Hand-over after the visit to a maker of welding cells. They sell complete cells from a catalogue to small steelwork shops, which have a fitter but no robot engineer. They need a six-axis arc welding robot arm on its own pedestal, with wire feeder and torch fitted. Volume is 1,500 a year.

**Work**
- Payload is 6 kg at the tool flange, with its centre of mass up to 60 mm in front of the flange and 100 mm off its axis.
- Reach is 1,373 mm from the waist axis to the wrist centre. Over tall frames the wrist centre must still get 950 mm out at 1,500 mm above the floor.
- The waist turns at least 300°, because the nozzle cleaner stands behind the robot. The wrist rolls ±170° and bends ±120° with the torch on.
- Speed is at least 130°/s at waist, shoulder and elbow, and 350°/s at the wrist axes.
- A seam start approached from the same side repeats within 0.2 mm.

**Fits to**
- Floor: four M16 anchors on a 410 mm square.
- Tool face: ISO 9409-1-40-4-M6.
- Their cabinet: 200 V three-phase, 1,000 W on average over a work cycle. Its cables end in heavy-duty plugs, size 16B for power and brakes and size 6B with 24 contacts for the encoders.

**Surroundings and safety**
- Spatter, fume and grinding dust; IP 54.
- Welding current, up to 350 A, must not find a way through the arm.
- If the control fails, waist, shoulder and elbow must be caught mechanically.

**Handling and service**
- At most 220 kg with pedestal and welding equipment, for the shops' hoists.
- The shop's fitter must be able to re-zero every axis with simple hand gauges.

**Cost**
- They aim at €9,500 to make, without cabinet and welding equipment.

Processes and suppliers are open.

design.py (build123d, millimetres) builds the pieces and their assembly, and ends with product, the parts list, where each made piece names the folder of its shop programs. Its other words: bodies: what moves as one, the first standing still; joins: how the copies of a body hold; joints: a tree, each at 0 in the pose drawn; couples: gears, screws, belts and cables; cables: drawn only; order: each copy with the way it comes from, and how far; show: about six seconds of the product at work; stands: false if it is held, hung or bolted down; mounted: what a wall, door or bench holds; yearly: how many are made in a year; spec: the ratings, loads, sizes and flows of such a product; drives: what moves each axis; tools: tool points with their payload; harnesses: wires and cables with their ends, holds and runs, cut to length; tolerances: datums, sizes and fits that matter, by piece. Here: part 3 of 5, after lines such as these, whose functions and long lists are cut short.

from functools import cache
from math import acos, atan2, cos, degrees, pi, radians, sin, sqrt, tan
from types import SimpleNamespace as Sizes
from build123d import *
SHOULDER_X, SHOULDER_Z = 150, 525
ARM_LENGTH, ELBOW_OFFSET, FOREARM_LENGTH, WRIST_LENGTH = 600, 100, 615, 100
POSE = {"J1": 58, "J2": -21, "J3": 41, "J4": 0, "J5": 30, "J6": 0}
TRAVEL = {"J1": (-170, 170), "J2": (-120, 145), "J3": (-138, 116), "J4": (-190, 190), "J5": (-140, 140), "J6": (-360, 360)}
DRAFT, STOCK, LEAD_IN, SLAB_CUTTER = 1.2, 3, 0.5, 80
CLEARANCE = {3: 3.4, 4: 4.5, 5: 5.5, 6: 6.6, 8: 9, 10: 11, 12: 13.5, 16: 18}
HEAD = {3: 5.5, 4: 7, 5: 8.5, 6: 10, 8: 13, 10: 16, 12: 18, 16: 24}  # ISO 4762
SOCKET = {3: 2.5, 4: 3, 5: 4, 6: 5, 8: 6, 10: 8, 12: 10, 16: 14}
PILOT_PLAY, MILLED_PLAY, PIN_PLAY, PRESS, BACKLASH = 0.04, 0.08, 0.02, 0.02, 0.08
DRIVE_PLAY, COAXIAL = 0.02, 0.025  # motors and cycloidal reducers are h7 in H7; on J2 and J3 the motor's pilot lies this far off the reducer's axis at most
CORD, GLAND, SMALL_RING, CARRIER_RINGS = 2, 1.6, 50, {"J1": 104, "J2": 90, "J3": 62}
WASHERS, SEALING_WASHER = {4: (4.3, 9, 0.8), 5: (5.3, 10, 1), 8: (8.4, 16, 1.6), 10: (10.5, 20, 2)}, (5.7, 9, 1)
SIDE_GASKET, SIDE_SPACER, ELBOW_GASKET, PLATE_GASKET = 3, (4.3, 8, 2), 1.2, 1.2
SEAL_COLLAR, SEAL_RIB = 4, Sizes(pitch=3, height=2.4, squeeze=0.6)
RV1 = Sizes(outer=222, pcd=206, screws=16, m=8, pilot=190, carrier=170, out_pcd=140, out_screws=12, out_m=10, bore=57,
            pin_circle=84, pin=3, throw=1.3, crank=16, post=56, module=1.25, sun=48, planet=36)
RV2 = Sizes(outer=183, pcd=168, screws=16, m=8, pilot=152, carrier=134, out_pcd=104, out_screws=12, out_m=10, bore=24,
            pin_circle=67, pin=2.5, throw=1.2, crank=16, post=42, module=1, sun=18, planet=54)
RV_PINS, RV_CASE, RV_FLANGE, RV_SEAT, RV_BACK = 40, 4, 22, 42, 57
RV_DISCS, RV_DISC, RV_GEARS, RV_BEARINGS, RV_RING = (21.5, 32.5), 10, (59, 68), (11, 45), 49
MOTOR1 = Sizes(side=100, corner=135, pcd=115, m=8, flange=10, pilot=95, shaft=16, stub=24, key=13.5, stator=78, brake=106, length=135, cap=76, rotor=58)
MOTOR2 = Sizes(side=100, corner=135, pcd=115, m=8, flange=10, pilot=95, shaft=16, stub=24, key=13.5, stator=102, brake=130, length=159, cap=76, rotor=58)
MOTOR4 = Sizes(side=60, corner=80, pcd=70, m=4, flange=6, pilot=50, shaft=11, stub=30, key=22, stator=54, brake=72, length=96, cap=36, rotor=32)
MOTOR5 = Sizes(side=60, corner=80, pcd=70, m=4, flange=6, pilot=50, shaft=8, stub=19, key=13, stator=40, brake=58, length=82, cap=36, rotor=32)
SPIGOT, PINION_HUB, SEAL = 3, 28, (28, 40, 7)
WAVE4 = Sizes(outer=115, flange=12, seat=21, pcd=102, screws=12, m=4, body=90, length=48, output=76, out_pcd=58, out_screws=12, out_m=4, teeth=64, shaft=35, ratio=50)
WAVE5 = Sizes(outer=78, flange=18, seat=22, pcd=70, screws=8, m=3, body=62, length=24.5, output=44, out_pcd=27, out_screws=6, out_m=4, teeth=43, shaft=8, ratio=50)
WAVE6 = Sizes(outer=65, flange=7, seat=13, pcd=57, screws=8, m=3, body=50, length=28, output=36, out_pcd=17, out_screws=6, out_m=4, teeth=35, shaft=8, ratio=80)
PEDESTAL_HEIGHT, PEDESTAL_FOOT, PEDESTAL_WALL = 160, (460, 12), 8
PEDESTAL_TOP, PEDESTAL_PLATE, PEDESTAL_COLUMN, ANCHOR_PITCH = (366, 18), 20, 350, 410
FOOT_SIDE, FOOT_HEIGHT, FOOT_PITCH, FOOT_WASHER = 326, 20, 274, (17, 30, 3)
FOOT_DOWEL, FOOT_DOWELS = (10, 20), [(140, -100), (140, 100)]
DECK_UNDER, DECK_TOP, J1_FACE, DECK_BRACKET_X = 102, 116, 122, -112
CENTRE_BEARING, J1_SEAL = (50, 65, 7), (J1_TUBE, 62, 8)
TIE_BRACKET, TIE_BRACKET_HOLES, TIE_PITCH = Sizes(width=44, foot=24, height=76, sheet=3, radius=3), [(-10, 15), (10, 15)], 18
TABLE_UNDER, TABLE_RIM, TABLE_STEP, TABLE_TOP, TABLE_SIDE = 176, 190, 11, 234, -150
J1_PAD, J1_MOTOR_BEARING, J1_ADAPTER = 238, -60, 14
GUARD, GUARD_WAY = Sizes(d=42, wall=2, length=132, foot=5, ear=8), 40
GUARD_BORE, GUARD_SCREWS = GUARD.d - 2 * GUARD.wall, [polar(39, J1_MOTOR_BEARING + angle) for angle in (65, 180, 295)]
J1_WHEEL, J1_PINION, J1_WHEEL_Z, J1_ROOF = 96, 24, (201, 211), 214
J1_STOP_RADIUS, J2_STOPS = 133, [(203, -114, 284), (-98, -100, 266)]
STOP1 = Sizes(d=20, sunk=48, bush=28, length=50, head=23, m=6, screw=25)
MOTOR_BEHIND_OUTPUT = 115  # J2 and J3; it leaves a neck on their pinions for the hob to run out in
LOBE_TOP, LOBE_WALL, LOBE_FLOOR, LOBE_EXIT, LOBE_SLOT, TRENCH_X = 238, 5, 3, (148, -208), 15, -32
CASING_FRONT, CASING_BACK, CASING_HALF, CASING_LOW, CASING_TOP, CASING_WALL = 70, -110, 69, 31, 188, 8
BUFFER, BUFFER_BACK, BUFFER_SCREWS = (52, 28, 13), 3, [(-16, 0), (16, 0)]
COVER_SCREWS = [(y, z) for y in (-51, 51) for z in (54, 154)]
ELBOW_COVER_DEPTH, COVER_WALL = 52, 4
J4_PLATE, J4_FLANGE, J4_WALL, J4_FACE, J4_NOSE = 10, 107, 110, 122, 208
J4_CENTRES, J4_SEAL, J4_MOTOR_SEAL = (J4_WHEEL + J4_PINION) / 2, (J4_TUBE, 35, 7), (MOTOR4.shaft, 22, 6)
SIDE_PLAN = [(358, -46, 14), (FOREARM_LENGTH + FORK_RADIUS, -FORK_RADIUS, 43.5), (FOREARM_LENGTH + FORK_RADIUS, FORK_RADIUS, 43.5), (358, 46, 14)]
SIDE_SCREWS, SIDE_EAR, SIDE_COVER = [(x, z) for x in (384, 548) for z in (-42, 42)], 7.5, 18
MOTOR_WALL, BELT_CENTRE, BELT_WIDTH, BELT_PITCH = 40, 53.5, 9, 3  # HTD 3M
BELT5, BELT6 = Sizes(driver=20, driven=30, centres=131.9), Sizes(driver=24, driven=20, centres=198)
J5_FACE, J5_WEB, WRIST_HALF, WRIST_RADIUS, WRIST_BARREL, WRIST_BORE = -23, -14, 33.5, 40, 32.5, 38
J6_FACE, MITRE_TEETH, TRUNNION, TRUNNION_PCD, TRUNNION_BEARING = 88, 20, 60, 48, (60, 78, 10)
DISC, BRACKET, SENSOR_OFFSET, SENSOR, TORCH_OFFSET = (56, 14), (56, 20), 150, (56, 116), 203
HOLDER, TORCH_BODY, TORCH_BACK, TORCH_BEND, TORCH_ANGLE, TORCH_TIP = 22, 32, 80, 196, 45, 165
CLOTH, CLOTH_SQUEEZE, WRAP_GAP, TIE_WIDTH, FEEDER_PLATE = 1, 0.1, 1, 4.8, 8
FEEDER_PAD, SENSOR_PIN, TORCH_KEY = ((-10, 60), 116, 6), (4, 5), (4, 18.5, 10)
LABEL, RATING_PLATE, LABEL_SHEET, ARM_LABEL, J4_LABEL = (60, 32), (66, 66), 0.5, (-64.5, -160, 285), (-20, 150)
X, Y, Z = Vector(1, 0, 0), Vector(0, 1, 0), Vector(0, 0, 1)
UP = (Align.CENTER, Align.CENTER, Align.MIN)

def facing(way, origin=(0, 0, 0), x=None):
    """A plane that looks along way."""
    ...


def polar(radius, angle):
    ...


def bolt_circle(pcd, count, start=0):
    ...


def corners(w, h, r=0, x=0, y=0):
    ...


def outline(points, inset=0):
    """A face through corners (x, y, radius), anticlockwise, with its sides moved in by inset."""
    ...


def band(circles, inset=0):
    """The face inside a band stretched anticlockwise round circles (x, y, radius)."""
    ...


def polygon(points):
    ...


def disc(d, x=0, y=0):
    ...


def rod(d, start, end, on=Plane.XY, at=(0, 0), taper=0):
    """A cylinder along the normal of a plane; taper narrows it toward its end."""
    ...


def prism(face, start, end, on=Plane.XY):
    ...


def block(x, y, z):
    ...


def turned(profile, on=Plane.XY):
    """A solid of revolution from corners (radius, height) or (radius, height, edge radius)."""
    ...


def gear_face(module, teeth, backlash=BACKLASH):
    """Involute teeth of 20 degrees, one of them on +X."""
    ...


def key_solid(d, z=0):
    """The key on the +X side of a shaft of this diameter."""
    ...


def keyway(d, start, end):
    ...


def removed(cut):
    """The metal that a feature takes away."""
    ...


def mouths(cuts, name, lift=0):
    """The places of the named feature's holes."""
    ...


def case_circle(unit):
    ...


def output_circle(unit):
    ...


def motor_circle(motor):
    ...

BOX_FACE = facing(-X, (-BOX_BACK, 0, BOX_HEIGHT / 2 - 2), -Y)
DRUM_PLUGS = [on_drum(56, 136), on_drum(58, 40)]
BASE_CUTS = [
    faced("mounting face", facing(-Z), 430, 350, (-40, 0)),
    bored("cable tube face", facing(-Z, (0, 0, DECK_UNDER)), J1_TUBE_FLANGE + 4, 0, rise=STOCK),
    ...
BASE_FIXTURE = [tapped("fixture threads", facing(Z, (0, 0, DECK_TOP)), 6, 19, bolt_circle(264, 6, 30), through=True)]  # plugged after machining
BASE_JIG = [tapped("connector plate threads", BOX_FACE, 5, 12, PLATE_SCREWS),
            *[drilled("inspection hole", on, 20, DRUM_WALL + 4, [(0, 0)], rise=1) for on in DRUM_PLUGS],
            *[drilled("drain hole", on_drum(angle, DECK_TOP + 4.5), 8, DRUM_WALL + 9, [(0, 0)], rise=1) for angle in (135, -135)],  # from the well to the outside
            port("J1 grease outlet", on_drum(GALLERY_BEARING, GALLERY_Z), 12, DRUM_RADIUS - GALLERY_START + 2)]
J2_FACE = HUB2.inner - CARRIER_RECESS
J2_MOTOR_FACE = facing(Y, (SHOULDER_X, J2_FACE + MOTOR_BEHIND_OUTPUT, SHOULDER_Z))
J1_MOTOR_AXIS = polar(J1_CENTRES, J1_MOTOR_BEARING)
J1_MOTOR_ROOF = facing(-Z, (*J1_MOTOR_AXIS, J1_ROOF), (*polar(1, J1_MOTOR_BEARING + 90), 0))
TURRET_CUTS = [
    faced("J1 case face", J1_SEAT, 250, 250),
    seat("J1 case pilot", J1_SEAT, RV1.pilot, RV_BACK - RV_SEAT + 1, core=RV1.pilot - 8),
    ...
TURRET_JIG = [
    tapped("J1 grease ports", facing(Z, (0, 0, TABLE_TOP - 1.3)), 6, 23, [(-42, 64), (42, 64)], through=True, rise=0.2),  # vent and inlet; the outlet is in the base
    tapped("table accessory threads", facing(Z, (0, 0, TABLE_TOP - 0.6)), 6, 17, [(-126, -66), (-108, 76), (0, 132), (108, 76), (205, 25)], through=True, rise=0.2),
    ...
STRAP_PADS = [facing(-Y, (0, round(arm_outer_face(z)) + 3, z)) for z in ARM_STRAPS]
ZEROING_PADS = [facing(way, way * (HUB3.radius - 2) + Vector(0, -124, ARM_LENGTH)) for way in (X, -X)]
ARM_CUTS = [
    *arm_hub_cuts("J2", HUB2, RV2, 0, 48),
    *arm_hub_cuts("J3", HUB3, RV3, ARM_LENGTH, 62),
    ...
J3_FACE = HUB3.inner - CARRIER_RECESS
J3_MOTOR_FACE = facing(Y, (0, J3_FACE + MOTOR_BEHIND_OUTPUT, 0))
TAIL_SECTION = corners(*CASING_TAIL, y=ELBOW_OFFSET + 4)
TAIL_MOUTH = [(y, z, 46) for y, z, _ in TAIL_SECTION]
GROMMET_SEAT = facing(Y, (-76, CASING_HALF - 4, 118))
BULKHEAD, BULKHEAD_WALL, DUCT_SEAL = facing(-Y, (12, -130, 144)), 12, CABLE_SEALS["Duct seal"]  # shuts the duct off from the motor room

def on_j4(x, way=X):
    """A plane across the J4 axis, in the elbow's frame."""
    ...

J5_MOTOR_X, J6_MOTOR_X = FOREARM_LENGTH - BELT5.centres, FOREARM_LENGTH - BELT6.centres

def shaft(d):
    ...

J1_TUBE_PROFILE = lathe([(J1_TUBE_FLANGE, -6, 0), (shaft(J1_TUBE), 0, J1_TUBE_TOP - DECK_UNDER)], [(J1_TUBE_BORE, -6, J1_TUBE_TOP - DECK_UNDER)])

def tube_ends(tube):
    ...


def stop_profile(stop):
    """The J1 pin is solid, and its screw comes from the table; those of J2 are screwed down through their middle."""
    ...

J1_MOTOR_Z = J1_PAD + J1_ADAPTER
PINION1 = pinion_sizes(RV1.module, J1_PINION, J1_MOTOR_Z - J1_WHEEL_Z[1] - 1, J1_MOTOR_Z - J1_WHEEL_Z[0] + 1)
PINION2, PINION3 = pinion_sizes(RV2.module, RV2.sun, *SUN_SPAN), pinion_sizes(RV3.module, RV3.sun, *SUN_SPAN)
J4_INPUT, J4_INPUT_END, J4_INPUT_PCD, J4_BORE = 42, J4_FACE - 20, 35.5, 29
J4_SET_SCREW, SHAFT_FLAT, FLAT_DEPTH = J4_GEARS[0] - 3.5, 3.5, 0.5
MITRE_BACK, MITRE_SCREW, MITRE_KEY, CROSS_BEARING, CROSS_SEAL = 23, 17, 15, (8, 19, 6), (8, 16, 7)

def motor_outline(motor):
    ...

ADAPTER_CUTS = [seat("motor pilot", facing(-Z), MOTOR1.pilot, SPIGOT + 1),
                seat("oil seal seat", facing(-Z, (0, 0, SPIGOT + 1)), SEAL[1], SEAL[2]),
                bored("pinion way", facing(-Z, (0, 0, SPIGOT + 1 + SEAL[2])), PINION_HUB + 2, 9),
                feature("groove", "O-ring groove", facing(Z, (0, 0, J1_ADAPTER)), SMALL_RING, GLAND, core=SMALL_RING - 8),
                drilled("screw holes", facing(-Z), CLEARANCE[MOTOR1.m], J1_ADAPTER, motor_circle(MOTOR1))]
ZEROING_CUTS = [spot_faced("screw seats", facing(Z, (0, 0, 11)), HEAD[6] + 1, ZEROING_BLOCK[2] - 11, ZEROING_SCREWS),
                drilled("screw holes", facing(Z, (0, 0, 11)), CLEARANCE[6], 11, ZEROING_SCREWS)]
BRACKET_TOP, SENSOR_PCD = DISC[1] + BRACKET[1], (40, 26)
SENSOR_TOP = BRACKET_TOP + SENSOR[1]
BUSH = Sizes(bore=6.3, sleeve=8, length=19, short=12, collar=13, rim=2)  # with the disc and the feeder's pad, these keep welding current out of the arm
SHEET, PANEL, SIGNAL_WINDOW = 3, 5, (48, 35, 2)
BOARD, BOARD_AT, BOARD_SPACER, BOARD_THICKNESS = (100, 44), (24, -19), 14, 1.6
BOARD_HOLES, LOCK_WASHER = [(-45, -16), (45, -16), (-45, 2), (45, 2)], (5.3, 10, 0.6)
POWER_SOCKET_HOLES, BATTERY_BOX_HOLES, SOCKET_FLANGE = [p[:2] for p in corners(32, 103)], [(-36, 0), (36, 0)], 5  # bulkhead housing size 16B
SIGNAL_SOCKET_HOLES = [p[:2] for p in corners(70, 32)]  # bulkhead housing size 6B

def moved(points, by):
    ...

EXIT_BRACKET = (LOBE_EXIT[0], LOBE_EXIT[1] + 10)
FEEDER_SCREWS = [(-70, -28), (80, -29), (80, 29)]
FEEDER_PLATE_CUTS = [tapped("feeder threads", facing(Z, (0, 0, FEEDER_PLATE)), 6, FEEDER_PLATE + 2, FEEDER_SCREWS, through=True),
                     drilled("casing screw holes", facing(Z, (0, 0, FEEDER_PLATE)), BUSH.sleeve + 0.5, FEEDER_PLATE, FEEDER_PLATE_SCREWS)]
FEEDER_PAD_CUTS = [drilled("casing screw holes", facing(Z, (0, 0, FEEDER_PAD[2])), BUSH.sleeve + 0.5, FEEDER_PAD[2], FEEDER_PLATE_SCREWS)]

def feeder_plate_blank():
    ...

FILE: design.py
def make_feeder_plate():
    with BuildPart() as plate:
        extrude(feeder_plate_blank(), FEEDER_PLATE)
        for cut in FEEDER_PLATE_CUTS:
            add(removed(cut), mode=Mode.SUBTRACT)
    return plate.part


def make_insulating_pad():
    span, width, thickness = FEEDER_PAD
    with BuildPart() as pad:
        with Locations((sum(span) / 2, 0)):
            Box(span[1] - span[0], width, thickness, align=UP)
        add(removed(*FEEDER_PAD_CUTS), mode=Mode.SUBTRACT)
    return pad.part


def label(size):
    with BuildPart() as plate:
        with BuildSketch():
            RectangleRounded(*size, 2)
        extrude(amount=LABEL_SHEET)
    return plate.part


def make_name_plate():
    return label(LABEL)


def make_rating_plate():
    return label(RATING_PLATE)


def make_side_gasket():
    with BuildPart() as gasket:
        with BuildSketch():
            add(outline(SIDE_PLAN))
            add(outline(SIDE_PLAN, COVER_WALL), mode=Mode.SUBTRACT)
            with Locations(SIDE_SCREWS):
                Circle(SIDE_EAR)
                Circle(SIDE_SPACER[1] / 2, mode=Mode.SUBTRACT)
        extrude(amount=SIDE_GASKET)
    return gasket.part


def make_elbow_gasket():
    with BuildPart() as gasket:
        with BuildSketch():
            add(outline(TAIL_SECTION))
            add(outline(TAIL_MOUTH, CASING_WALL), mode=Mode.SUBTRACT)
            with Locations(COVER_SCREWS):
                Circle(WASHERS[5][1] / 2, mode=Mode.SUBTRACT)
        extrude(amount=ELBOW_GASKET)
    return gasket.part


WRIST_SLEEVE, SENSOR_SLEEVE = (-52, DISC[1] - 1), (BRACKET_TOP + 1, SENSOR_TOP - 11)
HOOD = Sizes(start=-34, end=SENSOR_OFFSET - SENSOR[0] / 2 - 1, low=DISC[1] + 1, top=54, radius=16)


def wrap(d, start, end):
    """Cloth round a core; its ends, which overlap, are drawn a little apart."""
    with BuildPart() as sleeve:
        with BuildSketch(Plane.XY.offset(start)):
            Circle(d / 2 + CLOTH)
            Circle(d / 2 - CLOTH_SQUEEZE, mode=Mode.SUBTRACT)
            Rectangle(d, WRAP_GAP, align=(Align.MAX, Align.MIN), mode=Mode.SUBTRACT)
        extrude(amount=end - start)
    return sleeve.part


def make_wrist_sleeve():
    """Bound to the wrist housing, close enough to pass through the fork; the flange and its disc turn inside it."""
    return wrap(2 * WRIST_BARREL, *WRIST_SLEEVE)


def make_bracket_sleeve():
    half, r = BRACKET[0] / 2, HOOD.radius
    with BuildPart() as sleeve:
        side = [(half, HOOD.top, r), (half, HOOD.low, 0), (half + CLOTH, HOOD.low, 0), (half + CLOTH, HOOD.top + CLOTH, r + CLOTH)]
        extrude(Plane.YZ.offset(HOOD.start) * outline(side + [(-y, z, r) for y, z, r in side[::-1]]), HOOD.end - HOOD.start)
    return sleeve.part


def make_sensor_sleeve():
    return wrap(SENSOR[0], *SENSOR_SLEEVE)


def sleeve_tie(bundle, band_face, head):
    """A cable tie drawn closed, with its tail cut off."""
    with BuildPart() as tie:
        extrude(band_face.cut(bundle).face(), TIE_WIDTH / 2, both=True)
        with Locations(head):
            Box(6, 7, TIE_WIDTH + 3, align=(Align.MIN, Align.CENTER, Align.CENTER))
    return tie.part


def make_round_tie(d, thickness=1.3):
    return sleeve_tie(disc(d + 2 * CLOTH), disc(d + 2 * (CLOTH + thickness)), (d / 2 + CLOTH + thickness / 4, 0))


def make_bracket_tie():
    half, r = BRACKET[0] / 2 + CLOTH, HOOD.radius + CLOTH
    bundle = [(-half, DISC[1], 1), (half, DISC[1], 1), (half, HOOD.top + CLOTH, r), (-half, HOOD.top + CLOTH, r)]
    return sleeve_tie(outline(bundle), outline(bundle, -1.3), (half + 0.4, BRACKET_TOP - 8))


def make_encoder_board():
    with BuildPart() as board:
        Box(*BOARD, BOARD_THICKNESS, align=UP)
        with Locations(BOARD_HOLES):
            Hole(1.6)
    return board.part


# ---------------------------------------------------------------- standard parts


@cache
def make_screw(m, length):
    """ISO 4762."""
    with BuildPart() as screw:
        tip, head = min(0.12 * m, 0.6), HEAD[m] / 2
        revolve(Plane.XZ * polygon([(0, -length), (m / 2 - tip, -length), (m / 2, tip - length), (m / 2, 0), (head, 0), (head, 0.9 * m), (0.9 * head, m), (0, m)]), Axis.Z)
        with BuildSketch(Plane.XY.offset(m)):
            RegularPolygon(SOCKET[m] / 2, 6, major_radius=False)
        extrude(amount=-0.55 * m, mode=Mode.SUBTRACT)
    return screw.part


def make_set_screw(m, length):
    """ISO 4026."""
    with BuildPart() as screw:
        revolve(Plane.XZ * polygon([(0, -length), (0.38 * m, -length), (m / 2, 0.12 * m - length), (m / 2, 0), (0, 0)]), Axis.Z)
        with BuildSketch():
            RegularPolygon(m / 4, 6, major_radius=False)
        extrude(amount=-m / 2, mode=Mode.SUBTRACT)
    return screw.part


def make_ring(bore, outside, height):
    """A washer, spacer or bush."""
    with BuildPart() as ring:
        Cylinder(outside / 2, height, align=UP)
        Hole(bore / 2)
    return ring.part


def make_stop_bush(stop):
    return make_ring(stop.d, stop.bush, stop.length)


def make_insulating_bush(length):
    with BuildPart() as bush:
        add([rod(BUSH.sleeve, 0, -length), rod(BUSH.collar, 0, BUSH.rim)])
        Hole(BUSH.bore / 2)
    return bush.part


def make_nut():
    """ISO 4032 M5."""
    with BuildPart() as nut:
        with BuildSketch():
            RegularPolygon(4, 6, major_radius=False)
            Circle(2.5, mode=Mode.SUBTRACT)
        extrude(amount=4.7)
    return nut.part


def make_dowel(d, length):
    with BuildPart() as dowel:
        Cylinder(d / 2, length, align=UP)
        chamfer(dowel.edges().filter_by(GeomType.CIRCLE), d / 10)
    return dowel.part


def make_inner_ring(bore, outside, width):
    return make_ring(bore, bore + 0.32 * (outside - bore), width)


def make_outer_ring(bore, outside, width):
    """With the balls and shields, which stand back from its faces."""
    r, shield = (bore + 0.32 * (outside - bore)) / 2 + 0.03, (bore + 0.72 * (outside - bore)) / 2
    with BuildPart() as ring:
        revolve(Plane.XZ * polygon([(r, 0.3), (shield, 0.3), (shield, 0), (outside / 2, 0), (outside / 2, width), (shield, width), (shield, width - 0.3), (r, width - 0.3)]), Axis.Z)
    return ring.part


def make_oil_seal(bore, outside, width):
    r, rim = bore / 2, outside / 2 + 0.1
    with BuildPart() as seal:
        revolve(Plane.XZ * polygon([(r + 1, 0), (rim, 0), (rim, width), (rim - 1.5, width), (rim - 1.5, 1.5), (r + 2.4, 1.5), (r + 2, width - 1), (r + 0.6, width - 1), (r, width - 2), (r, width - 2.5)]), Axis.Z)
    return seal.part


def make_o_ring(bore, cord):
    with BuildPart() as ring:
        Torus((bore + cord) / 2, cord / 2)
    return ring.part


def make_key(d):
    with BuildPart() as key:
        add(key_solid(d))
    return key.part


def make_grease_nipple():
    with BuildPart() as nipple:
        revolve(Plane.XZ * polygon([(0, -5), (3, -5), (3, 3), (2.3, 5), (2.3, 6.5), (3.25, 7.5), (2, 10), (0, 10)]), Axis.Z)
        with BuildSketch():
            RegularPolygon(3.5, 6, major_radius=False)
        extrude(amount=3)
    return nipple.part


def make_buffer():
    with BuildPart() as buffer:
        extrude(Plane.XY.offset(BUFFER_BACK) * outline(corners(*BUFFER[:2], 3)), BUFFER[2] - BUFFER_BACK)
        fillet(buffer.faces().sort_by(Axis.Z)[-1].edges(), 1.5)
        with Locations(BUFFER_SCREWS):
            Hole(HEAD[4] / 2 + 0.5)
    return buffer.part


def make_buffer_back():
    with BuildPart() as back:
        extrude(outline(corners(*BUFFER[:2], 3)), BUFFER_BACK)
        with Locations(BUFFER_SCREWS):
            Hole(CLEARANCE[4] / 2)
    return back.part


def make_hole_plug():
    with BuildPart() as plug:
        barbs = [corner for z in (-9, -6, -3) for corner in ((9.8, z, 0), (10.4, z + 2, 0), (9.8, z + 2, 0))]
        revolve(Plane.XZ * outline([(0, 0, 0), (7, 0, 0), (7, -9, 0), *barbs, (9.8, 0.3, 0), (14, 0.3, 0), (14, 9, 2), (0, 9, 0)]), Axis.Z)
    return plug.part


def make_cable_seal(seal):
    tip = seal.bore / 2 + SEAL_RIB.squeeze
    root = tip - SEAL_RIB.height
    with BuildPart() as plug:
        ribs = [corner for z in range(2 - seal.length, 0, SEAL_RIB.pitch) for corner in ((root, z, 0), (tip, z + 2, 0), (root, z + 2, 0))]
        revolve(Plane.XZ * outline([(0, -seal.length, 0), (root - LEAD_IN, -seal.length, 0), *ribs, (root, 0, 0), (seal.collar / 2, 0, 0), (seal.collar / 2, SEAL_COLLAR, 2), (0, SEAL_COLLAR, 0)]), Axis.Z)
        for d, *at in seal.holes.values():
            with Locations(tuple(at)):
                Hole(d / 2)
    return plug.part


# ---------------------------------------------------------------- cycloidal reducers, z from the output face inward


def crank_radius(unit):
    return unit.module * (unit.sun + unit.planet) / 2


def main_bearing(unit):
    return unit.carrier - 12, unit.carrier + 6, 9


def make_cycloid_case(unit):
    pilot, seat_r, wall = (unit.pilot - DRIVE_PLAY) / 2, main_bearing(unit)[1] / 2, unit.pin_circle + 0.6
    with BuildPart() as case:
        groove = [(pilot, RV_RING - 1.4), (pilot - GLAND, RV_RING - 1.4), (pilot - GLAND, RV_RING + 1.4), (pilot, RV_RING + 1.4)]
        outside = [(pilot, RV_CASE), (pilot, RV_FLANGE), (unit.outer / 2, RV_FLANGE), (unit.outer / 2, RV_SEAT), (pilot, RV_SEAT), *groove, (pilot, RV_BACK - 1), (pilot - 1, RV_BACK)]
        inside = [(seat_r, RV_BACK), (seat_r, RV_BEARINGS[1]), (wall, RV_BEARINGS[1]), (wall, RV_BEARINGS[0] + 9), (seat_r, RV_BEARINGS[0] + 9), (seat_r, RV_BEARINGS[0] - 1),
                  (unit.carrier / 2 + 0.05, RV_BEARINGS[0] - 1), (unit.carrier / 2 + 0.05, RV_CASE)]
        revolve(Plane.XZ * polygon(outside + inside), Axis.Z)
        with Locations(case_circle(unit)):
            Hole(CLEARANCE[unit.m] / 2)
        add([rod(2 * unit.pin, RV_DISCS[0], RV_DISCS[1] + RV_DISC, at=at) for at in bolt_circle(2 * unit.pin_circle, RV_PINS)])
    return case.part

def make_cycloid_carrier(unit):
    rim, race, bore = shaft(unit.carrier) / 2, main_bearing(unit)[0] / 2, unit.bore / 2
    with BuildPart() as carrier:
        revolve(Plane.XZ * polygon([(bore, 0), (rim - 0.5, 0), (rim, 0.5), (rim, RV_BEARINGS[0] - 1), (race + 2, RV_BEARINGS[0]), (race, RV_BEARINGS[0]), (race, RV_DISCS[0] - 0.5), (bore, RV_DISCS[0] - 0.5)]), Axis.Z)
        add([rod(unit.crank + 2, RV_BEARINGS[0], RV_BACK, at=at) for at in bolt_circle(2 * unit.post, 3, 60)])
        extrude(Plane.XY.offset(RV_BACK) * disc(2 * race).cut(disc(unit.bore)).face(), RV_DISCS[1] + RV_DISC + 0.5 - RV_BACK)
        add([rod(unit.crank + 0.06, 8, RV_BACK, at=at) for at in bolt_circle(2 * crank_radius(unit), 3)], mode=Mode.SUBTRACT)
        add([rod(unit.out_m, 0, 18, at=at) for at in output_circle(unit)], mode=Mode.SUBTRACT)
        if unit is RV1:
            add(rod(CENTRE_BEARING[1], RV_BACK - CENTRE_BEARING[2], RV_BACK), mode=Mode.SUBTRACT)  # seat of the input bearing, whose inner ring lies free in the bore
    return carrier.part


def make_cycloid_crank(unit):
    with BuildPart() as crank:
        add(rod(unit.crank, 8.1, RV_GEARS[1] + 2))
        add([rod(unit.crank + 6, z, z + RV_DISC, at=(side * unit.throw, 0)) for z, side in zip(RV_DISCS, (1, -1))])
        add(prism(gear_face(unit.module, unit.planet), *RV_GEARS), clean=False)
    return crank.part


def make_cycloid_disc(unit, second):
    points, side = [], -1 if second else 1
    for k in range(10 * (RV_PINS - 1)):
        t = 36 * k / (RV_PINS - 1)
        path = Vector(polar(unit.pin_circle, t)) - Vector(polar(unit.throw, RV_PINS * t))
        normal = Vector(polar(unit.pin_circle, t)) - Vector(polar(unit.throw * RV_PINS, RV_PINS * t))
        points.append((path - normal.normalized() * (unit.pin + 0.15)) * side)
    lobes = [Edge.make_spline((points + points[:1])[k:k + 11]) for k in range(0, len(points), 10)]
    with BuildPart() as wheel:
        extrude(Plane.XY.offset(RV_DISCS[second]) * Face(Wire(lobes)), RV_DISC)
        Hole(unit.bore / 2 + unit.throw + 1)
        with PolarLocations(crank_radius(unit), 3):
            Hole(unit.crank / 2 + 3.04)
        with PolarLocations(unit.post, 3, 60):
            Hole(unit.crank / 2 + unit.throw + 1.7)
    return wheel.part


# ---------------------------------------------------------------- strain wave reducers, z from the output face inward

WAVE_SHAFTS = {WAVE5.outer: (60 + J5_FACE, BELT_CENTRE + J5_FACE), WAVE6.outer: (J6_FACE - 8, J6_FACE - MITRE_KEY)}  # end, and middle of the key
WAVE4_RING, WAVE6_RING = 28, 20


def make_wave_case(unit):
    body, race, teeth, bore = shaft(unit.body) / 2, unit.output / 2 + 0.03, unit.teeth / 2 + 0.1, unit.shaft / 2 + 0.03
    with BuildPart() as case:
        outside = [(body, 3), (body, unit.flange), (unit.outer / 2, unit.flange), (unit.outer / 2, unit.seat), (body, unit.seat), (body, unit.length - 0.5), (body - 0.5, unit.length)]
        revolve(Plane.XZ * polygon(outside + [(bore, unit.length), (bore, unit.length - 4), (teeth, unit.length - 4), (teeth, 10.1), (race, 10.1), (race, 3)]), Axis.Z)
        if unit is WAVE6:
            extrude(Plane.XY.offset(unit.length) * disc(22).cut(disc(2 * bore)).face(), J6_FACE - MITRE_BACK - unit.length - 1)  # carries the input bearings
        if unit is not WAVE5:
            extrude(Plane.XY.offset(WAVE4_RING if unit is WAVE4 else WAVE6_RING) * disc(unit.outer).cut(disc(unit.body - 2 * GLAND)).face(), 1.4, both=True, mode=Mode.SUBTRACT)
        with Locations(case_circle(unit)):
            Hole(CLEARANCE[unit.m] / 2)
    return case.part


def make_wave_output(unit):
    """The bearing's inner ring with the flexspline."""
    bore, rim, cup = unit.shaft / 2 + 0.03 if unit is WAVE4 else 0, shaft(unit.output) / 2, unit.teeth / 2
    with BuildPart() as output:
        revolve(Plane.XZ * polygon([(bore, 0), (rim - 0.4, 0), (rim, 0.4), (rim, 10), (cup, 10), (cup, unit.length - 4.5), (cup - 0.8, unit.length - 4.5), (cup - 0.8, 10), (bore, 10)]), Axis.Z)
        add([rod(unit.out_m, 0, 9, at=at) for at in output_circle(unit)], mode=Mode.SUBTRACT)
    return output.part


def make_wave_generator(unit):
    with BuildPart() as generator:
        with BuildSketch(Plane.XY.offset(unit.length - 4.1)):
            Ellipse(unit.teeth / 2 - 0.9, unit.teeth / 2 - 1.6)
        extrude(amount=-7)
        if unit is WAVE4:
            start = J4_INPUT_END - J4_FACE
            add([rod(unit.shaft, -1, unit.length), rod(shaft(J4_INPUT), start, -0.5)])
            Hole(J4_BORE / 2)
            add([rod(3, start, start + 8, at=at) for at in bolt_circle(J4_INPUT_PCD, 6)], mode=Mode.SUBTRACT)
        else:
            end, key = WAVE_SHAFTS[unit.outer]
            add(rod(unit.shaft, 12, end))
            add([block((-5, -SHAFT_FLAT), (-4, 4), (end - 12, end)), key_solid(unit.shaft, key)], mode=Mode.SUBTRACT)
        if unit is WAVE6:
            add(rod(12, J6_FACE - MITRE_BACK - 0.8, J6_FACE - MITRE_BACK))  # shoulder for the mitre gear's thrust
    return generator.part


# ---------------------------------------------------------------- servo motors, z from the flange face along the shaft


def motor_sockets(motor):
    """The mouths of the power socket and of the encoder socket."""
    if motor is MOTOR4:
        return [facing(-Z, (x, -13, -motor.brake - 7), Y) for x in (22.5, -22.5)]
    if motor is MOTOR5:
        return [facing(X, (motor.side / 2 + 3, y, -15), Z) for y in (18, -18)]
    return [facing(X, (motor.side / 2 + 12, 0, -(motor.stator + motor.brake) / 2)), facing(X, (motor.cap / 2 + 11, 0, 12 - motor.length))]


def round_socket(d, mouth):
    r = d / 2
    return turned([(0, -13), (r, -13), (r, 0), (r - 2, 0), (r - 2, -9), (r - 3.5, -9), (r - 3.5, 0), (0, 0)], mouth)


def motor_body(motor):
    """The frame's section, relieved at the corners for the screws."""
    return motor_outline(motor).cut(*[disc(HEAD[motor.m] + 10, *polar(motor.pcd / 2 + 3, a)) for a in (45, 135, 225, 315)]).face()


def make_motor_stator(motor):
    with BuildPart() as stator:
        extrude(motor_outline(motor), motor.flange, dir=-Z)
        extrude(motor_body(motor), motor.stator, dir=-Z)
        Cylinder((motor.pilot - DRIVE_PLAY) / 2, SPIGOT, align=UP)
        Hole(motor.shaft / 2 + 2.03)
        add(rod(motor.rotor + 1, -12, 4 - motor.stator), mode=Mode.SUBTRACT)
        with Locations(motor_circle(motor)):
            Hole(motor.m / 2 if motor is MOTOR5 else CLEARANCE[motor.m] / 2)
        if motor is MOTOR5:
            for mouth in motor_sockets(motor):
                add(prism(outline(corners(13, 10)), -4, 0, mouth))
                add(prism(outline(corners(10.4, 7.4)), -6, 0, mouth), mode=Mode.SUBTRACT)
    return stator.part


def make_motor_brake(motor):
    with BuildPart() as brake:
        extrude(Plane.XY.offset(-motor.stator) * motor_body(motor), motor.brake - motor.stator, dir=-Z)
        Hole(motor.shaft / 2 + 2.5)
        add(rod(motor.rotor + 2, -motor.stator, -motor.stator - 8), mode=Mode.SUBTRACT)  # room for the friction disc
        if motor.side > 60:
            add(round_socket(26 if motor.side > 80 else 21, motor_sockets(motor)[0]))
        if motor is MOTOR4:
            add([prism(outline(corners(13, 10)).cut(outline(corners(10.4, 7.4))).face(), -8, 0, mouth) for mouth in motor_sockets(motor)])
    return brake.part


def make_motor_encoder(motor):
    r, depth = motor.cap / 2, motor.length - motor.brake
    with BuildPart() as cap:
        add(turned([(0, -depth), (r, -depth, 3), (r, 0), (r - 3, 0), (r - 3, -13), (0, -13)], Plane.XY.offset(-motor.brake)))
        if motor.side > 60:
            add(round_socket(15, motor_sockets(motor)[1]))
    return cap.part


def make_motor_rotor(motor):
    with BuildPart() as rotor:
        add([rod(motor.shaft, 0, motor.stub), rod(motor.shaft + 4, -motor.brake - 8, SPIGOT + 0.5)])
        add(rod(motor.rotor, -12.1, 4.1 - motor.stator))  # magnets
        add([rod(motor.rotor, -motor.stator - 3, -motor.stator - 7), rod(motor.cap - 12, -motor.brake - 8, -motor.brake - 10)])  # friction disc, code disc
        add(key_solid(motor.shaft, motor.key), mode=Mode.SUBTRACT)
        if motor.side > 60:
            add(rod(5, motor.stub - 14, motor.stub), mode=Mode.SUBTRACT)
        else:
            add(block((-motor.shaft, FLAT_DEPTH - motor.shaft / 2), (-4, 4), (11, motor.stub)), mode=Mode.SUBTRACT)
    return rotor.part


# ---------------------------------------------------------------- belts, pulleys and mitre gears


def pulley_radius(teeth):
    return teeth * BELT_PITCH / (2 * pi) - 0.38


def make_pulley(teeth):
    """Only the smaller pulley of a drive has flanges, so that the belt slides off the larger."""
    r, half = pulley_radius(teeth), BELT_WIDTH / 2 + 1
    with BuildPart() as pulley:
        Cylinder(r, 2 * half)
        add([rod(1.8, -half, half, at=at) for at in bolt_circle(2 * r - 0.6, teeth, 180 / teeth)], mode=Mode.SUBTRACT)
        if teeth == BELT5.driver:
            add([rod(2 * r + 4, side * (half - 0.5), side * (half + 0.5)) for side in (1, -1)] + [rod(13, -half, -half - 2)])
        Hole(4)
        add([keyway(8, -half - 2, half + 2), rod(3, 0, -r - 1, Plane.YZ)], mode=Mode.SUBTRACT)
    return pulley.part


def make_belt(drive):
    wheels = [(0, 0, pulley_radius(drive.driven)), (-drive.centres, 0, pulley_radius(drive.driver))]
    with BuildPart() as belt:
        extrude(band(wheels, -1.2).cut(band(wheels)).face(), BELT_WIDTH / 2, both=True)  # its teeth lie in the pulleys
    return belt.part


def make_mitre_gear():
    """Module 1, with the apex of its pitch cone at the origin."""
    cone, toe = MITRE_TEETH / sqrt(2), 0.7
    spot = lambda height, across=0: Vector((cone + height) / sqrt(2), across, (cone - height) / sqrt(2))
    flank = [(-1.5, 0.95), (-0.5, 0.88), (0, 0.72), (0.5, 0.52), (0.95, 0.28)]
    heel = [spot(h, w) for h, w in flank] + [spot(h, -w) for h, w in flank[::-1]]
    tooth, root = Solid.make_loft([Wire.make_polygon([p * f for p in heel]) for f in (0.99, toe + 0.01)], True), spot(-1.25)
    with BuildPart() as gear:
        revolve(Plane.XZ * polygon([(4, root.Z * toe), (root.X * toe, root.Z * toe), (root.X, root.Z), (8, root.Z + 1.5), (8, MITRE_BACK - 1), (6.5, MITRE_BACK - 1), (6.5, MITRE_BACK), (4, MITRE_BACK)]), Axis.Z)
        with PolarLocations(0, MITRE_TEETH):
            add(tooth)
        add([keyway(8, 0, MITRE_BACK), rod(3, 0, -9, Plane.YZ, (0, MITRE_SCREW))], mode=Mode.SUBTRACT)
    return gear.part


# ---------------------------------------------------------------- bought electrical and welding units


def make_power_socket():
    with BuildPart() as socket:
        extrude(outline(corners(43, 113, 4)), SOCKET_FLANGE)
        extrude(outline(corners(43, 93, 5)), 28)
        extrude(outline(corners(34, 78, 2)), -14)
        extrude(Plane.XY.offset(12) * outline(corners(36, 84, 3)), 16, mode=Mode.SUBTRACT)
        with Locations(POWER_SOCKET_HOLES):
            Hole(CLEARANCE[4] / 2)
        add([rod(5, side * 21, side * 26, Plane.YZ, (y, 20)) for side in (1, -1) for y in (-22, 22)])  # pegs for the two levers of the cable's hood
    return socket.part


def make_signal_socket():
    """Its lever pulls the cable's hood onto the housing's gasket; the plate takes the cable's pull, and the board only plugs in behind."""
    with BuildPart() as socket:
        extrude(outline(corners(80, 43, 4)), SOCKET_FLANGE)
        extrude(outline(corners(60, 43, 5)), 28)
        extrude(outline(corners(44, 34, 2)), -14)
        extrude(outline(corners(32, 22, 2)), -PANEL - BOARD_SPACER)  # board adapter
        extrude(Plane.XY.offset(12) * outline(corners(51, 36, 3)), 16, mode=Mode.SUBTRACT)
        with Locations(SIGNAL_SOCKET_HOLES):
            Hole(CLEARANCE[4] / 2)
        add([prism(band([(0, 16, 6), (0, 44, 5)]), side * 29.5, side * 31.4, Plane.YZ) for side in (1, -1)])  # locking lever, closed
        add([prism(band([(0, 44, 5), (28, 44, 4)]), side * 29.5, side * 31.4, Plane.YZ) for side in (1, -1)])
        add(rod(7, -31, 31, Plane.YZ, (28, 44)))
    return socket.part


def make_battery_box():
    with BuildPart() as box:
        extrude(outline(corners(82, 34, 4)), SOCKET_FLANGE)
        extrude(outline(corners(62, 34, 4)), 24)
        fillet(box.faces().sort_by(Axis.Z)[-1].edges(), 2)
        add(rod(19, 0, -8))
        add(prism(outline(corners(7.8, 6)), -8, -2), mode=Mode.SUBTRACT)
        with Locations(BATTERY_BOX_HOLES):
            Hole(CLEARANCE[4] / 2)
    return box.part


WIRE_HEIGHT, FEEDER_OUTLET, FEED_ROLLS = 74, 150, [(x, z) for x in (-18, 34) for z in (54, 94)]
FEEDER_SOCKET, FEEDER_MOTOR = facing(Y, (-20, 47, 40)), facing(-X, (-58, 48, 62))


def make_feeder_frame():
    with BuildPart() as frame:
        extrude(outline(corners(170, 72, 6, x=5)), 6)
        with Locations(FEEDER_SCREWS):
            Hole(CLEARANCE[6] / 2)
        extrude(Plane.XZ.offset(-8) * outline([(-58, 6, 0), (70, 6, 0), (70, 120, 18), (-58, 120, 18)]), -28)  # gearbox
        add([block((x, x + 12), (-14, 9), (WIRE_HEIGHT - 16, WIRE_HEIGHT + 16)) for x in (-58, 58)])  # wire guides
        add([rod(60, 0, -22, FEEDER_MOTOR), round_socket(15, FEEDER_SOCKET)])
        add(turned([(1.5, 58), (6, 58), (6, 84), (1.5, 84)], facing(-X, Z * WIRE_HEIGHT)))  # wire inlet
    return frame.part


def make_feeder_motor():
    with BuildPart() as motor:
        add(turned([(0, 0), (30, 0), (30, 8), (41, 10, 2), (41, 96, 3), (35, 98), (35, 122, 8), (0, 122)], FEEDER_MOTOR))
    return motor.part


def make_feeder_rolls():
    """Feed rolls, pressure arm and knob, outlet and guard."""
    with BuildPart() as works:
        add([rod(38, -8, 9, Plane.XZ, at) for at in FEED_ROLLS] + [rod(12, 0, 16, Plane.XZ, at) for at in FEED_ROLLS])
        extrude(Plane.XZ.offset(14) * outline([(-28, 46, 4), (76, 46, 4), (76, 106, 4), (-28, 106, 4)]).cut(outline(corners(36, 24, 4, 8, 74))).face(), 4)
        add(turned([(0, 100), (4, 100), (4, 128), (11, 128), (11, 166, 3), (0, 166)], Pos(58, -16)))
        add(turned([(0, 70), (22, 70), (22, 84), (14, 86), (14, 120), (23, 122), (23, FEEDER_OUTLET), (0, FEEDER_OUTLET)], facing(X, (0, 0, WIRE_HEIGHT))))
        add(rod(10, 15, 40, Plane.XZ, (140, WIRE_HEIGHT)))  # stud for the welding cable
        add(turned([(2, 10), (4.5, 10), (4.5, 34), (2, 34)], facing(-Y, (104, 0, WIRE_HEIGHT))))  # gas inlet
        guard = corners(120, 76, 18, 160, WIRE_HEIGHT + 22)
        extrude(Plane.XZ.offset(-34) * outline(guard).cut(outline(guard, 6)).face(), -6)
        add(rod(8, 0, 37, facing(Y, (103, 0, WIRE_HEIGHT + 4))))
    return works.part


CRASH_SOCKET = facing(-Y, (0, -20, -6))  # below the holder, on the sensor and on the torch


def make_collision_sensor():
    r = SENSOR[0] / 2
    with BuildPart() as sensor:
        revolve(Plane.XZ * polygon([(0, 0), (r, 0), (r, SENSOR[1] - 24), (r - 3, SENSOR[1] - 20), (20, SENSOR[1] - 12), (20, SENSOR[1]), (0, SENSOR[1])]), Axis.Z)
        add([rod(5, z, z + 12, at=at) for pcd, z in zip(SENSOR_PCD, (0, SENSOR[1] - 12)) for at in bolt_circle(pcd, 4, 45)], mode=Mode.SUBTRACT)
        with Locations([(*at, z - SENSOR_PIN[1]) for pcd, z in zip(SENSOR_PCD, (0, SENSOR[1])) for at in bolt_circle(pcd, 2)]):
            add(turned([(0, 0), ((SENSOR_PIN[0] - PIN_PLAY) / 2, 0, 0.6), ((SENSOR_PIN[0] - PIN_PLAY) / 2, 2 * SENSOR_PIN[1], 0.6), (0, 2 * SENSOR_PIN[1])]))  # locating pins
        with Locations((0, 0, SENSOR[1])):
            add(rod(7.2, -5.2, 1, CRASH_SOCKET), mode=Mode.SUBTRACT)
    return sensor.part


TORCH_NOZZLE, NECK_ROOT = Pos(0, 0, TORCH_BEND) * Rot(Y=-TORCH_ANGLE), SENSOR_TOP + HOLDER + 3


def make_torch_body():
    r = TORCH_BODY / 2
    with BuildPart() as body:
        add(turned([(0, TORCH_BACK), (20, TORCH_BACK, 3), (20, SENSOR_TOP), (r, SENSOR_TOP), (r, NECK_ROOT - 2), (r - 2, NECK_ROOT), (8, NECK_ROOT), (8, NECK_ROOT - 14), (0, NECK_ROOT - 14)]))
        with Locations((0, 0, SENSOR_TOP)):
            Box(TORCH_KEY[1], TORCH_KEY[0] - PIN_PLAY, TORCH_KEY[2], align=(Align.MAX, Align.CENTER, Align.MIN))  # sets the way the neck points
            add(rod(7.2, -5.2, 1, CRASH_SOCKET), mode=Mode.SUBTRACT)
    return body.part


def make_torch_neck():
    leg = 45 * tan(radians(TORCH_ANGLE / 2))
    with BuildPart() as torch:
        add([rod(16, NECK_ROOT - 12, NECK_ROOT), rod(20, NECK_ROOT, TORCH_BEND - leg)])
        add(Solid.revolve(Plane.XY.offset(TORCH_BEND - leg) * disc(20), TORCH_ANGLE, Axis((-45, 0, TORCH_BEND - leg), -Y)))
        add(turned([(0, leg), (10, leg), (10, 34), (19, 40, 3), (19, 74, 3), (12, 82), (0, 82)], TORCH_NOZZLE))
    return torch.part


def make_torch_nozzle():
    with BuildPart() as nozzle:
        add(turned([(0, 82), (13, 82), (13, 130), (10, 150), (8, 150), (8, 120), (3, 120), (3, 150), (0.6, 151), (0.6, TORCH_TIP), (0, TORCH_TIP)], TORCH_NOZZLE))
    return nozzle.part


# ---------------------------------------------------------------- where the links stand

BASE = Pos(0, 0, PEDESTAL_HEIGHT) * Rot(Z=-90)
TURRET = BASE * Rot(Z=POSE["J1"])
ARM = TURRET * Pos(SHOULDER_X, 0, SHOULDER_Z) * Rot(Y=POSE["J2"])
ELBOW = ARM * Pos(0, 0, ARM_LENGTH) * Rot(Y=POSE["J3"])
J4_AXIS = ELBOW * on_j4(0).location
FOREARM = ELBOW * Pos(0, 0, ELBOW_OFFSET) * Rot(X=POSE["J4"])
WRIST = FOREARM * Pos(FOREARM_LENGTH, 0, 0) * Rot(Y=POSE["J5"])
WRIST_END = WRIST * facing(X, (WRIST_LENGTH, 0, 0), Z).location
TOOL = WRIST_END * Rot(Z=POSE["J6"])


# ---------------------------------------------------------------- fitting: each step enters its copies, with their body and place

PLACES, BODIES, JOINS, JOINTS, COUPLES, SCREWS = {}, {"base": []}, [], [], [], set()


def point(place, *at):
    return [round(v, 4) for v in (place * Pos(*at or (0, 0, 0))).position]


def way(place, along=Z):
    return [round(v, 7) for v in (place * Pos(along)).position - place.position]


def enter(piece, body, *places):
    """Enters copies of a piece and gives their names."""
    before = len(PLACES.setdefault(piece, []))
    names = [f"{piece}-{before + k + 1}" for k in range(len(places))]
    PLACES[piece] += places
    BODIES.setdefault(body, []).extend(names)
    return names


def step(names, place, travel, along=Z):
    return {"put": names, "from": way(place, along), "travel": travel}


def fit(piece, body, places, travel=0, along=Z, join=None):
    """A step that brings copies in along an axis of their own; join is the copy that they are joined to, and how."""
    places = places if isinstance(places, list) else [places]
    names = enter(piece, body, *places)
    JOINS.extend([name, *join] for name in names if join)
    return step(names, places[0], travel, along) if travel else {"put": names}


def screw(m, length, body, frame, places, travel=0):
    SCREWS.add((m, length))
    return fit(f"Screw M{m}x{length}, thread lock", body, [frame * place for place in places], travel or length + 1)


def by_way_of(entry, frame, *moves):
    """A step whose copies come in by several straight moves, listed from their place outward."""
    return {"put": entry["put"], "path": [way(frame, move) for move in moves]}


def at_holes(points, z, side=Z):
    return [facing(side, (*at, z)).location for at in points]


def group(name, *steps):
    return {"group": name, "steps": list(steps)}


def bearing(piece, place, inner, outer, travel, along=Z):
    """Both rings in one step; inner and outer are the body and the copy, if any, that each is pressed to."""
    names = enter(f"{piece} inner ring", inner[0], place) + enter(f"{piece} outer ring", outer[0], place)
    JOINS.extend([name, seat_on[1], "press"] for name, seat_on in zip(names, (inner, outer)) if seat_on[1])
    return step(names, place, travel, along)


def hinge(name, on, place, along=Z, moves=None):
    limits = {"range": [end - POSE[name] for end in TRAVEL[name]]} if name in TRAVEL else {}
    JOINTS.append({"name": name, "type": "hinge", "on": on, "moves": moves or name, "at": point(place), "axis": way(place, along), **limits})


def couple(follows, drive, between, **how):
    COUPLES.append({"follows": follows, "drive": drive, "between": between, **how})


def meshed(gear, teeth, mate, mate_teeth):
    """A gear's place, turned until its teeth lie in the gaps of its mate."""
    toward = [(a.inverse() * b).position for a, b in ((gear, mate), (mate, gear))]
    own, other = (degrees(atan2(p.Y, p.X)) for p in toward)
    sense = round(Vector(way(gear)).dot(Vector(way(mate))))
    return gear * Rot(Z=own + (180 + sense * other * mate_teeth) / teeth)


def cycloid_unit(joint, unit, case, housing, driven, sense):
    """The parts of a reducer, and the place of its first crank; sense is the way its carrier turns with the joint."""
    ratio = -RV_PINS * sense
    carrier, phase = case * Rot(Z=sense * POSE[joint]), ratio * POSE[joint]
    cranks = [carrier * Pos(*at) * Rot(Z=phase) for at in bolt_circle(2 * crank_radius(unit), 3)]
    races = [case * Pos(0, 0, z) for z in RV_BEARINGS]
    names = enter(f"{joint} reducer case", housing, case) + enter(f"{joint} reducer carrier", driven, carrier)
    names += enter(f"{joint} main bearing outer ring", housing, *races) + enter(f"{joint} main bearing inner ring", driven, *races)
    first = f"{joint} cycloid disc A-1"
    couple(f"{joint} disc A", joint, [first, names[sense > 0]], ratio=-ratio, unit=True)
    for k, crank in enumerate(cranks, 1):
        names += enter(f"{joint} crank gear", f"{joint} crank {k}", crank)
        hinge(f"{joint} crank {k}", driven, crank)
        couple(f"{joint} crank {k}", f"{joint} disc A", [names[-1], first], ratio=-1, unit=True)
    for letter, side in (("A", 1), ("B", -1)):
        names += enter(f"{joint} cycloid disc {letter}", f"{joint} disc {letter}", carrier * Pos(*polar(side * unit.throw, phase)))
        hinge(f"{joint} disc {letter}", f"{joint} crank 1", cranks[0] * Pos(side * unit.throw, 0))
        JOINTS[-1]["range"] = sorted(ratio * (POSE[joint] - end) for end in TRAVEL[joint])
    couple(f"{joint} disc B", f"{joint} crank 1", [names[-1], f"{joint} crank gear-1"], ratio=-1, unit=True)
    return names, cranks[0]


def servo(joint, piece, body, frame, rotor):
    hinge(f"{joint} rotor", body, frame)
    fixed = [name for part in ("stator", "brake", "encoder") for name in enter(f"{piece} {part}", body, frame)]
    return {"put": fixed + enter(f"{piece} rotor", f"{joint} rotor", rotor)}


def face_ring(body, frame, cuts, name, travel=10):
    """An O-ring in the named seat."""
    cut = next(cut for cut in cuts if cut.name == name)
    return fit(f"O-ring {cut.size - 2 * CORD}x{CORD}", body, frame * mouths(cuts, name, -GLAND / 2)[0], travel)


def plug_screws(body, frame, places):
    return fit("Screw plug M6, thread seal", body, [frame * place for place in places], 40)


def grease_ports(body, frame, cuts):
    """A nipple in the inlet and a plug in the outlet."""
    inlet, outlet = (cut.on.location for cut in cuts)
    return [fit("Grease nipple", body, frame * inlet, 10), plug_screws(body, frame, [outlet])]


def keyed_pinion(joint, rotor, sizes):
    body = f"{joint} rotor"
    return [fit("Key", body, rotor * Pos(0, 0, MOTOR1.key), 10, X), fit(f"{joint} pinion", body, rotor, 40),
            fit("Sealing washer", body, rotor * Pos(0, 0, sizes.end), 5), screw(5, round(sizes.end) - 12, body, rotor, [Pos(0, 0, sizes.end + SEALING_WASHER[2])])]


def keyed_hub(piece, body, place, key, set_screw=0, along=Z):
    """A pulley or mitre gear: its key takes the torque, and its set screw, on the flat opposite, keeps it in place."""
    return [fit("Wrist key", body, place * Pos(0, 0, key), 6, X), fit(piece, body, place, 20, along),
            fit("Set screw M3, thread lock", body, place * facing(-X, (-SHAFT_FLAT - 4, 0, set_screw)).location, 16)]


def pulley_on(teeth, body, place, key=0):
    return keyed_hub(f"Pulley {teeth} teeth", body, place, key)


def mitre_on(body, place):
    return keyed_hub("Mitre gear", body, place, MITRE_KEY, MITRE_SCREW, -Z)


hinge("J1", "base", TURRET * Pos(0, 0, J1_FACE), Z, "turret")
hinge("J2", "turret", ARM * Pos(0, J2_FACE), Y, "lower arm")
hinge("J3", "lower arm", ELBOW * Pos(0, J3_FACE), Y, "elbow")
hinge("J4", "elbow", FOREARM * Pos(J4_FACE, 0), X, "forearm")
hinge("J5", "forearm", WRIST, Y, "wrist")
hinge("J6", "wrist", TOOL, Z, "flange")

J1_MOTOR = TURRET * J1_MOTOR_ROOF.offset(J1_ROOF - J1_MOTOR_Z).location
J2_MOTOR = TURRET * facing(-Y, J2_MOTOR_FACE.origin, -X).location
J3_MOTOR = ELBOW * facing(-Y, J3_MOTOR_FACE.origin, -X).location
J4_MOTOR = J4_AXIS * Pos(0, J4_CENTRES, CASING_FRONT)
J5_MOTOR = FOREARM * facing(-Y, (J5_MOTOR_X, -MOTOR_WALL, 0), -X).location
J6_MOTOR = FOREARM * facing(Y, (J6_MOTOR_X, MOTOR_WALL, 0), -X).location
PLATE = BASE * BOX_FACE.offset(WASHERS[5][2]).location
BOARD_PLACE = PLATE * facing(-Z, (*BOARD_AT, -BOARD_SPACER), -X).location
GUARD_PLACE = TURRET * Pos(0, 0, J1_PAD + WASHERS[5][2])
# Each cable seal's body, the copy that it is pressed into, and its place
SEAL_SEATS = {"Guard seal": ("turret", "Guard tube-1", GUARD_PLACE * Pos(0, 0, GUARD.foot + GUARD.length)),
              "Duct seal": ("elbow", "Elbow casing-1", ELBOW * BULKHEAD.location),
              "Grommet": ("elbow", "Elbow casing-1", ELBOW * GROMMET_SEAT.location)}
FEEDER = ELBOW * Pos(0, 0, CASING_TOP + FEEDER_PAD[2] + FEEDER_PLATE)
TORCH = TOOL * Pos(TORCH_OFFSET, 0)


def tie_bracket(body, place, travel=20):
    return [fit("Tie bracket", body, place, travel), screw(5, 12, body, place, at_holes(TIE_BRACKET_HOLES, TIE_BRACKET.sheet))]


def stops(joint, stop):
    faces = [TURRET * at for at in mouths(TURRET_CUTS, f"{joint} stop face")]
    heads = [Pos(J1_STOP_RADIUS, 0, J1_PAD)] if stop is STOP1 else mouths(TURRET_CUTS, f"{joint} stop face", stop_profile(stop).bore[0][2])
    return [fit("Stop bush" if stop is STOP1 else "J2 stop bush", "turret", faces, 50), fit(f"{joint} stop pin", "turret", faces, stop.sunk + stop.length + 5),
            screw(stop.m, stop.screw, "turret", TURRET, heads, stop.screw + stop.length)]


def fit_j1():
    case, floor = TURRET * Pos(0, 0, J1_FACE), TURRET * Pos(0, 0, TABLE_UNDER - LOBE_FLOOR)
    reducer, crank = cycloid_unit("J1", RV1, case, "turret", "base", -1)
    race = case * Pos(0, 0, RV_BACK - CENTRE_BEARING[2])
    reducer += enter("J1 input bearing outer ring", "base", race) + enter("J1 input bearing inner ring", "J1 centre gear", race)
    JOINS.append([reducer[-1], "J1 centre gear-1", "press"])
    # The upper bearing slides into the turret, so that no force goes through its balls; medium-strength anaerobic retaining compound keeps the ring from creeping
    JOINS.append(["Centre gear bearing outer ring-1", "Turret-1", "glue"])
    gear = meshed(TURRET, RV1.sun, crank, RV1.planet)
    rotor = meshed(J1_MOTOR, J1_PINION, gear, J1_WHEEL)
    hinge("J1 centre gear", "turret", TURRET * Pos(0, 0, J1_ROOF))
    couple("J1 centre gear", "J1 crank 1", ["J1 centre gear-1", "J1 crank gear-1"], ratio=-RV1.planet / RV1.sun - 1 / RV_PINS)
    couple("J1 rotor", "J1 centre gear", ["J1 pinion-1", "J1 centre wheel-1"], ratio=J1_WHEEL / J1_PINION)
    key, *pinion = keyed_pinion("J1", rotor, PINION1)
    tube = BASE * Pos(0, 0, DECK_UNDER)
    return [
        # A fillet weld of 2 all round
        group("guard", fit("Guard foot", "turret", GUARD_PLACE), fit("Guard tube", "turret", GUARD_PLACE * Pos(0, 0, GUARD.foot), 20, Z, ("Guard foot-1", "weld"))),
        group("centre gear", fit("J1 centre gear", "J1 centre gear", gear), fit("J1 centre wheel", "J1 centre gear", gear, 30, Z, ("J1 centre gear-1", "press")),
              bearing("Centre gear bearing", TURRET * Pos(0, 0, J1_ROOF), ("J1 centre gear", "J1 centre gear-1"), ("turret", None), 20)),
        group("J1 tube", fit("J1 cable tube", "base", tube), *[fit("J1 tube liner", "base", tube * end, 80, Z, ("J1 cable tube-1", "press")) for end in tube_ends(J1_TUBE_PROFILE)]),
        # While the centre gear is pressed in, a sleeve through the reducer's bore backs the input bearing's inner ring
        group("J1 reducer", {"put": reducer}, step(["@centre gear"], gear, 40), fit("J1 O-ring", "turret", case * Pos(0, 0, RV_RING), 30)),
        group("J1 adapter", fit("J1 motor adapter", "turret", J1_MOTOR), fit("Motor oil seal", "turret", J1_MOTOR * Pos(0, 0, SPIGOT + 1), 20, -Z, ("J1 motor adapter-1", "press")),
              face_ring("turret", J1_MOTOR, ADAPTER_CUTS, "O-ring groove")),
        group("J1 drive", servo("J1", "J1 motor", "turret", J1_MOTOR, rotor), key, step(["@J1 adapter"], J1_MOTOR, 40), *pinion),
        group("turret",
              fit("Turret", "turret", TURRET),
              fit("J1 tube oil seal", "turret", TURRET * facing(-Z, (0, 0, J1_ROOF + 16)).location, 80, Z, ("Turret-1", "press")),
              step(["@J1 reducer"], case, 70, -Z),
              screw(RV1.m, 35, "turret", TURRET, mouths(TURRET_CUTS, "J1 case threads", RV_SEAT - RV_FLANGE)),
              *stops("J1", STOP1),
              fit("Lobe floor", "turret", floor, 70, -Z),
              screw(6, 12, "turret", TURRET, mouths(TURRET_CUTS, "lobe floor threads", LOBE_FLOOR)),
              *tie_bracket("turret", floor * Pos(*EXIT_BRACKET, LOBE_FLOOR)),
              fit("Nut M5", "turret", [floor * at for at in at_holes(moved(TIE_BRACKET_HOLES, EXIT_BRACKET), 0, -Z)], 10),
              by_way_of({"put": ["@J1 drive"]}, TURRET, Z * 44, Y * -260),
              *[by_way_of(screw(MOTOR1.m, 40, "turret", TURRET, [at]), TURRET, Z * 42, out * 0.35, Y * (260 if out.Y > 0 else -260))
                for hole in mouths(TURRET_CUTS, "J1 motor threads") for at in [Pos(hole.position.X, hole.position.Y, J1_MOTOR_Z + MOTOR1.flange)] for out in [at.position - (*J1_MOTOR_AXIS, at.position.Z)]],
              fit("Guard gasket", "turret", TURRET * Pos(0, 0, J1_PAD), 10), fit("Washer M5", "turret", [TURRET * Pos(*at, J1_PAD) for at in GUARD_SCREWS], 10),
              by_way_of({"put": ["@guard"]}, TURRET, Z * 4, Y * 260),
              *[by_way_of(screw(5, 16, "turret", GUARD_PLACE, [Pos(x, y, GUARD.foot)]), TURRET, Z * 24, *[X * -25] * (x < 0), Y * 260) for x, y in GUARD_SCREWS],
              fit("Grease nipple", "turret", TURRET * mouths(TURRET_JIG, "J1 grease ports")[1], 10),
              plug_screws("turret", TURRET, mouths(TURRET_JIG, "J1 grease ports")[:1])),
        group("waist",
              fit("Base", "base", BASE),
              *[fit("Hole plug", "base", BASE * on.location, 20, Z, ("Base-1", "press")) for on in DRUM_PLUGS],
              plug_screws("base", BASE, mouths(BASE_FIXTURE, "fixture threads")),
              fit("Screw plug M12, thread seal", "base", BASE * mouths(BASE_JIG, "J1 grease outlet")[0], 20),
              face_ring("base", BASE, BASE_CUTS, "J1 carrier O-ring seat", 60),
              step(["@turret"], BASE, 80),
              screw(RV1.out_m, 35, "base", BASE, mouths(BASE_CUTS, "J1 carrier screw seats")),
              face_ring("base", BASE, BASE_CUTS, "cable tube O-ring seat", 110),
              step(["@J1 tube"], tube, 250, -Z),
              screw(5, 16, "base", BASE, mouths(BASE_CUTS, "cable tube threads", 6)),
              *tie_bracket("base", BASE * facing(-Z, (DECK_BRACKET_X, 0, DECK_UNDER), -X).location, 110),
              fit("Earth lock washer", "base", [BASE * at for at in mouths(BASE_CUTS, "earth threads")], 110),
              fit("Earth screw", "base", [BASE * at for at in mouths(BASE_CUTS, "earth threads", LOCK_WASHER[2])], 110)),
    ]

def fit_pedestal():
    """The finished robot is lowered onto two dowels; until then its base is open from below."""
    return [
        fit("Pedestal foot", "base", Pos()),
        fit("Pedestal column", "base", Pos(0, 0, PEDESTAL_FOOT[1]), 20, Z, ("Pedestal foot-1", "weld")),
        fit("Pedestal top", "base", BASE * Pos(0, 0, -PEDESTAL_TOP[1]), 20, Z, ("Pedestal column-1", "weld")),
        fit("Foot dowel", "base", [BASE * Pos(*at, -FOOT_DOWEL[1] / 2) for at in FOOT_DOWELS], 20, Z, ("Pedestal top-1", "press")),
        step(["@robot"], BASE, 40),
        *[by_way_of(entry, BASE, Z * 46, (at.position.X, at.position.Y, 0)) for at in mouths(BASE_CUTS, "foot bolt seats")
          for entry in (fit("Foot washer", "base", BASE * at), screw(16, 40, "base", BASE * at, [Pos(0, 0, FOOT_WASHER[2])]))],
    ]


def fit_main_drive(joint, unit, motor, pinion, frame, body, casting, link, cuts, sense, lengths):
    """The reducer and the motor of J2 or J3, on the two sides of their casting."""
    case = link * facing(Y, (link.inverse() * frame).position - Y * MOTOR_BEHIND_OUTPUT).location
    reducer, crank = cycloid_unit(joint, unit, case, body, "lower arm", sense)
    rotor = meshed(frame, unit.sun, crank, unit.planet)
    couple(f"{joint} rotor", f"{joint} crank 1", [f"{joint} pinion-1", f"{joint} crank gear-1"], ratio=unit.planet / unit.sun + 1 / RV_PINS)
    benches = [group(f"{joint} reducer", {"put": reducer}, fit(f"{joint} O-ring", body, case * Pos(0, 0, RV_RING), 30)),
               group(f"{joint} drive", servo(joint, f"{joint} motor", body, frame, rotor), *keyed_pinion(joint, rotor, pinion))]
    return benches, [
        step([f"@{joint} reducer"], case, 90, -Z),
        screw(unit.m, lengths[0], body, link, mouths(cuts, f"{joint} case threads", RV_SEAT - RV_FLANGE)),
        fit("Motor oil seal", body, frame * Pos(0, 0, SPIGOT + 1), 80, -Z, (casting, "press")),
        step([f"@{joint} drive"], frame, 130, -Z),
        screw(motor.m, lengths[1], body, link, mouths(cuts, f"{joint} motor threads", motor.flange)),
    ]


def carrier_screws(joint, unit, length):
    seats = f"{joint} carrier screw seats"
    return [fit(f"Washer M{unit.out_m}", "lower arm", [ARM * at for at in mouths(ARM_CUTS, seats)], 40), screw(unit.out_m, length, "lower arm", ARM, mouths(ARM_CUTS, seats, WASHERS[unit.out_m][2]))]


def fit_j2():
    benches, drive = fit_main_drive("J2", RV2, MOTOR2, PINION2, J2_MOTOR, "turret", "Turret-1", TURRET, TURRET_CUTS, 1, (35, 22))
    return [
        *benches, *drive,
        plug_screws("turret", TURRET, mouths(TURRET_JIG, "J2 grease outlet")),
        group("lower arm",
              fit("Lower arm", "lower arm", ARM),
              *[face_ring("lower arm", ARM, ARM_CUTS, f"{joint} carrier O-ring seat") for joint in ("J2", "J3")],
              fit("Grease nipple", "lower arm", [ARM * at for at in mouths(ARM_CUTS, "grease nipple thread")], 30),
              fit("Cable strap", "lower arm", [ARM * on.location for on in STRAP_PADS], 20),
              screw(5, 12, "lower arm", ARM, mouths(ARM_CUTS, "strap threads", SHEET)),
              *[s for on in ZEROING_PADS for s in (fit("Zeroing block", "lower arm", ARM * on.location, 20), screw(6, 20, "lower arm", ARM * on.location, mouths(ZEROING_CUTS, "screw seats")))]),
        step(["@lower arm"], ARM, 30, -Y),
        *carrier_screws("J2", RV2, 65),
    ]
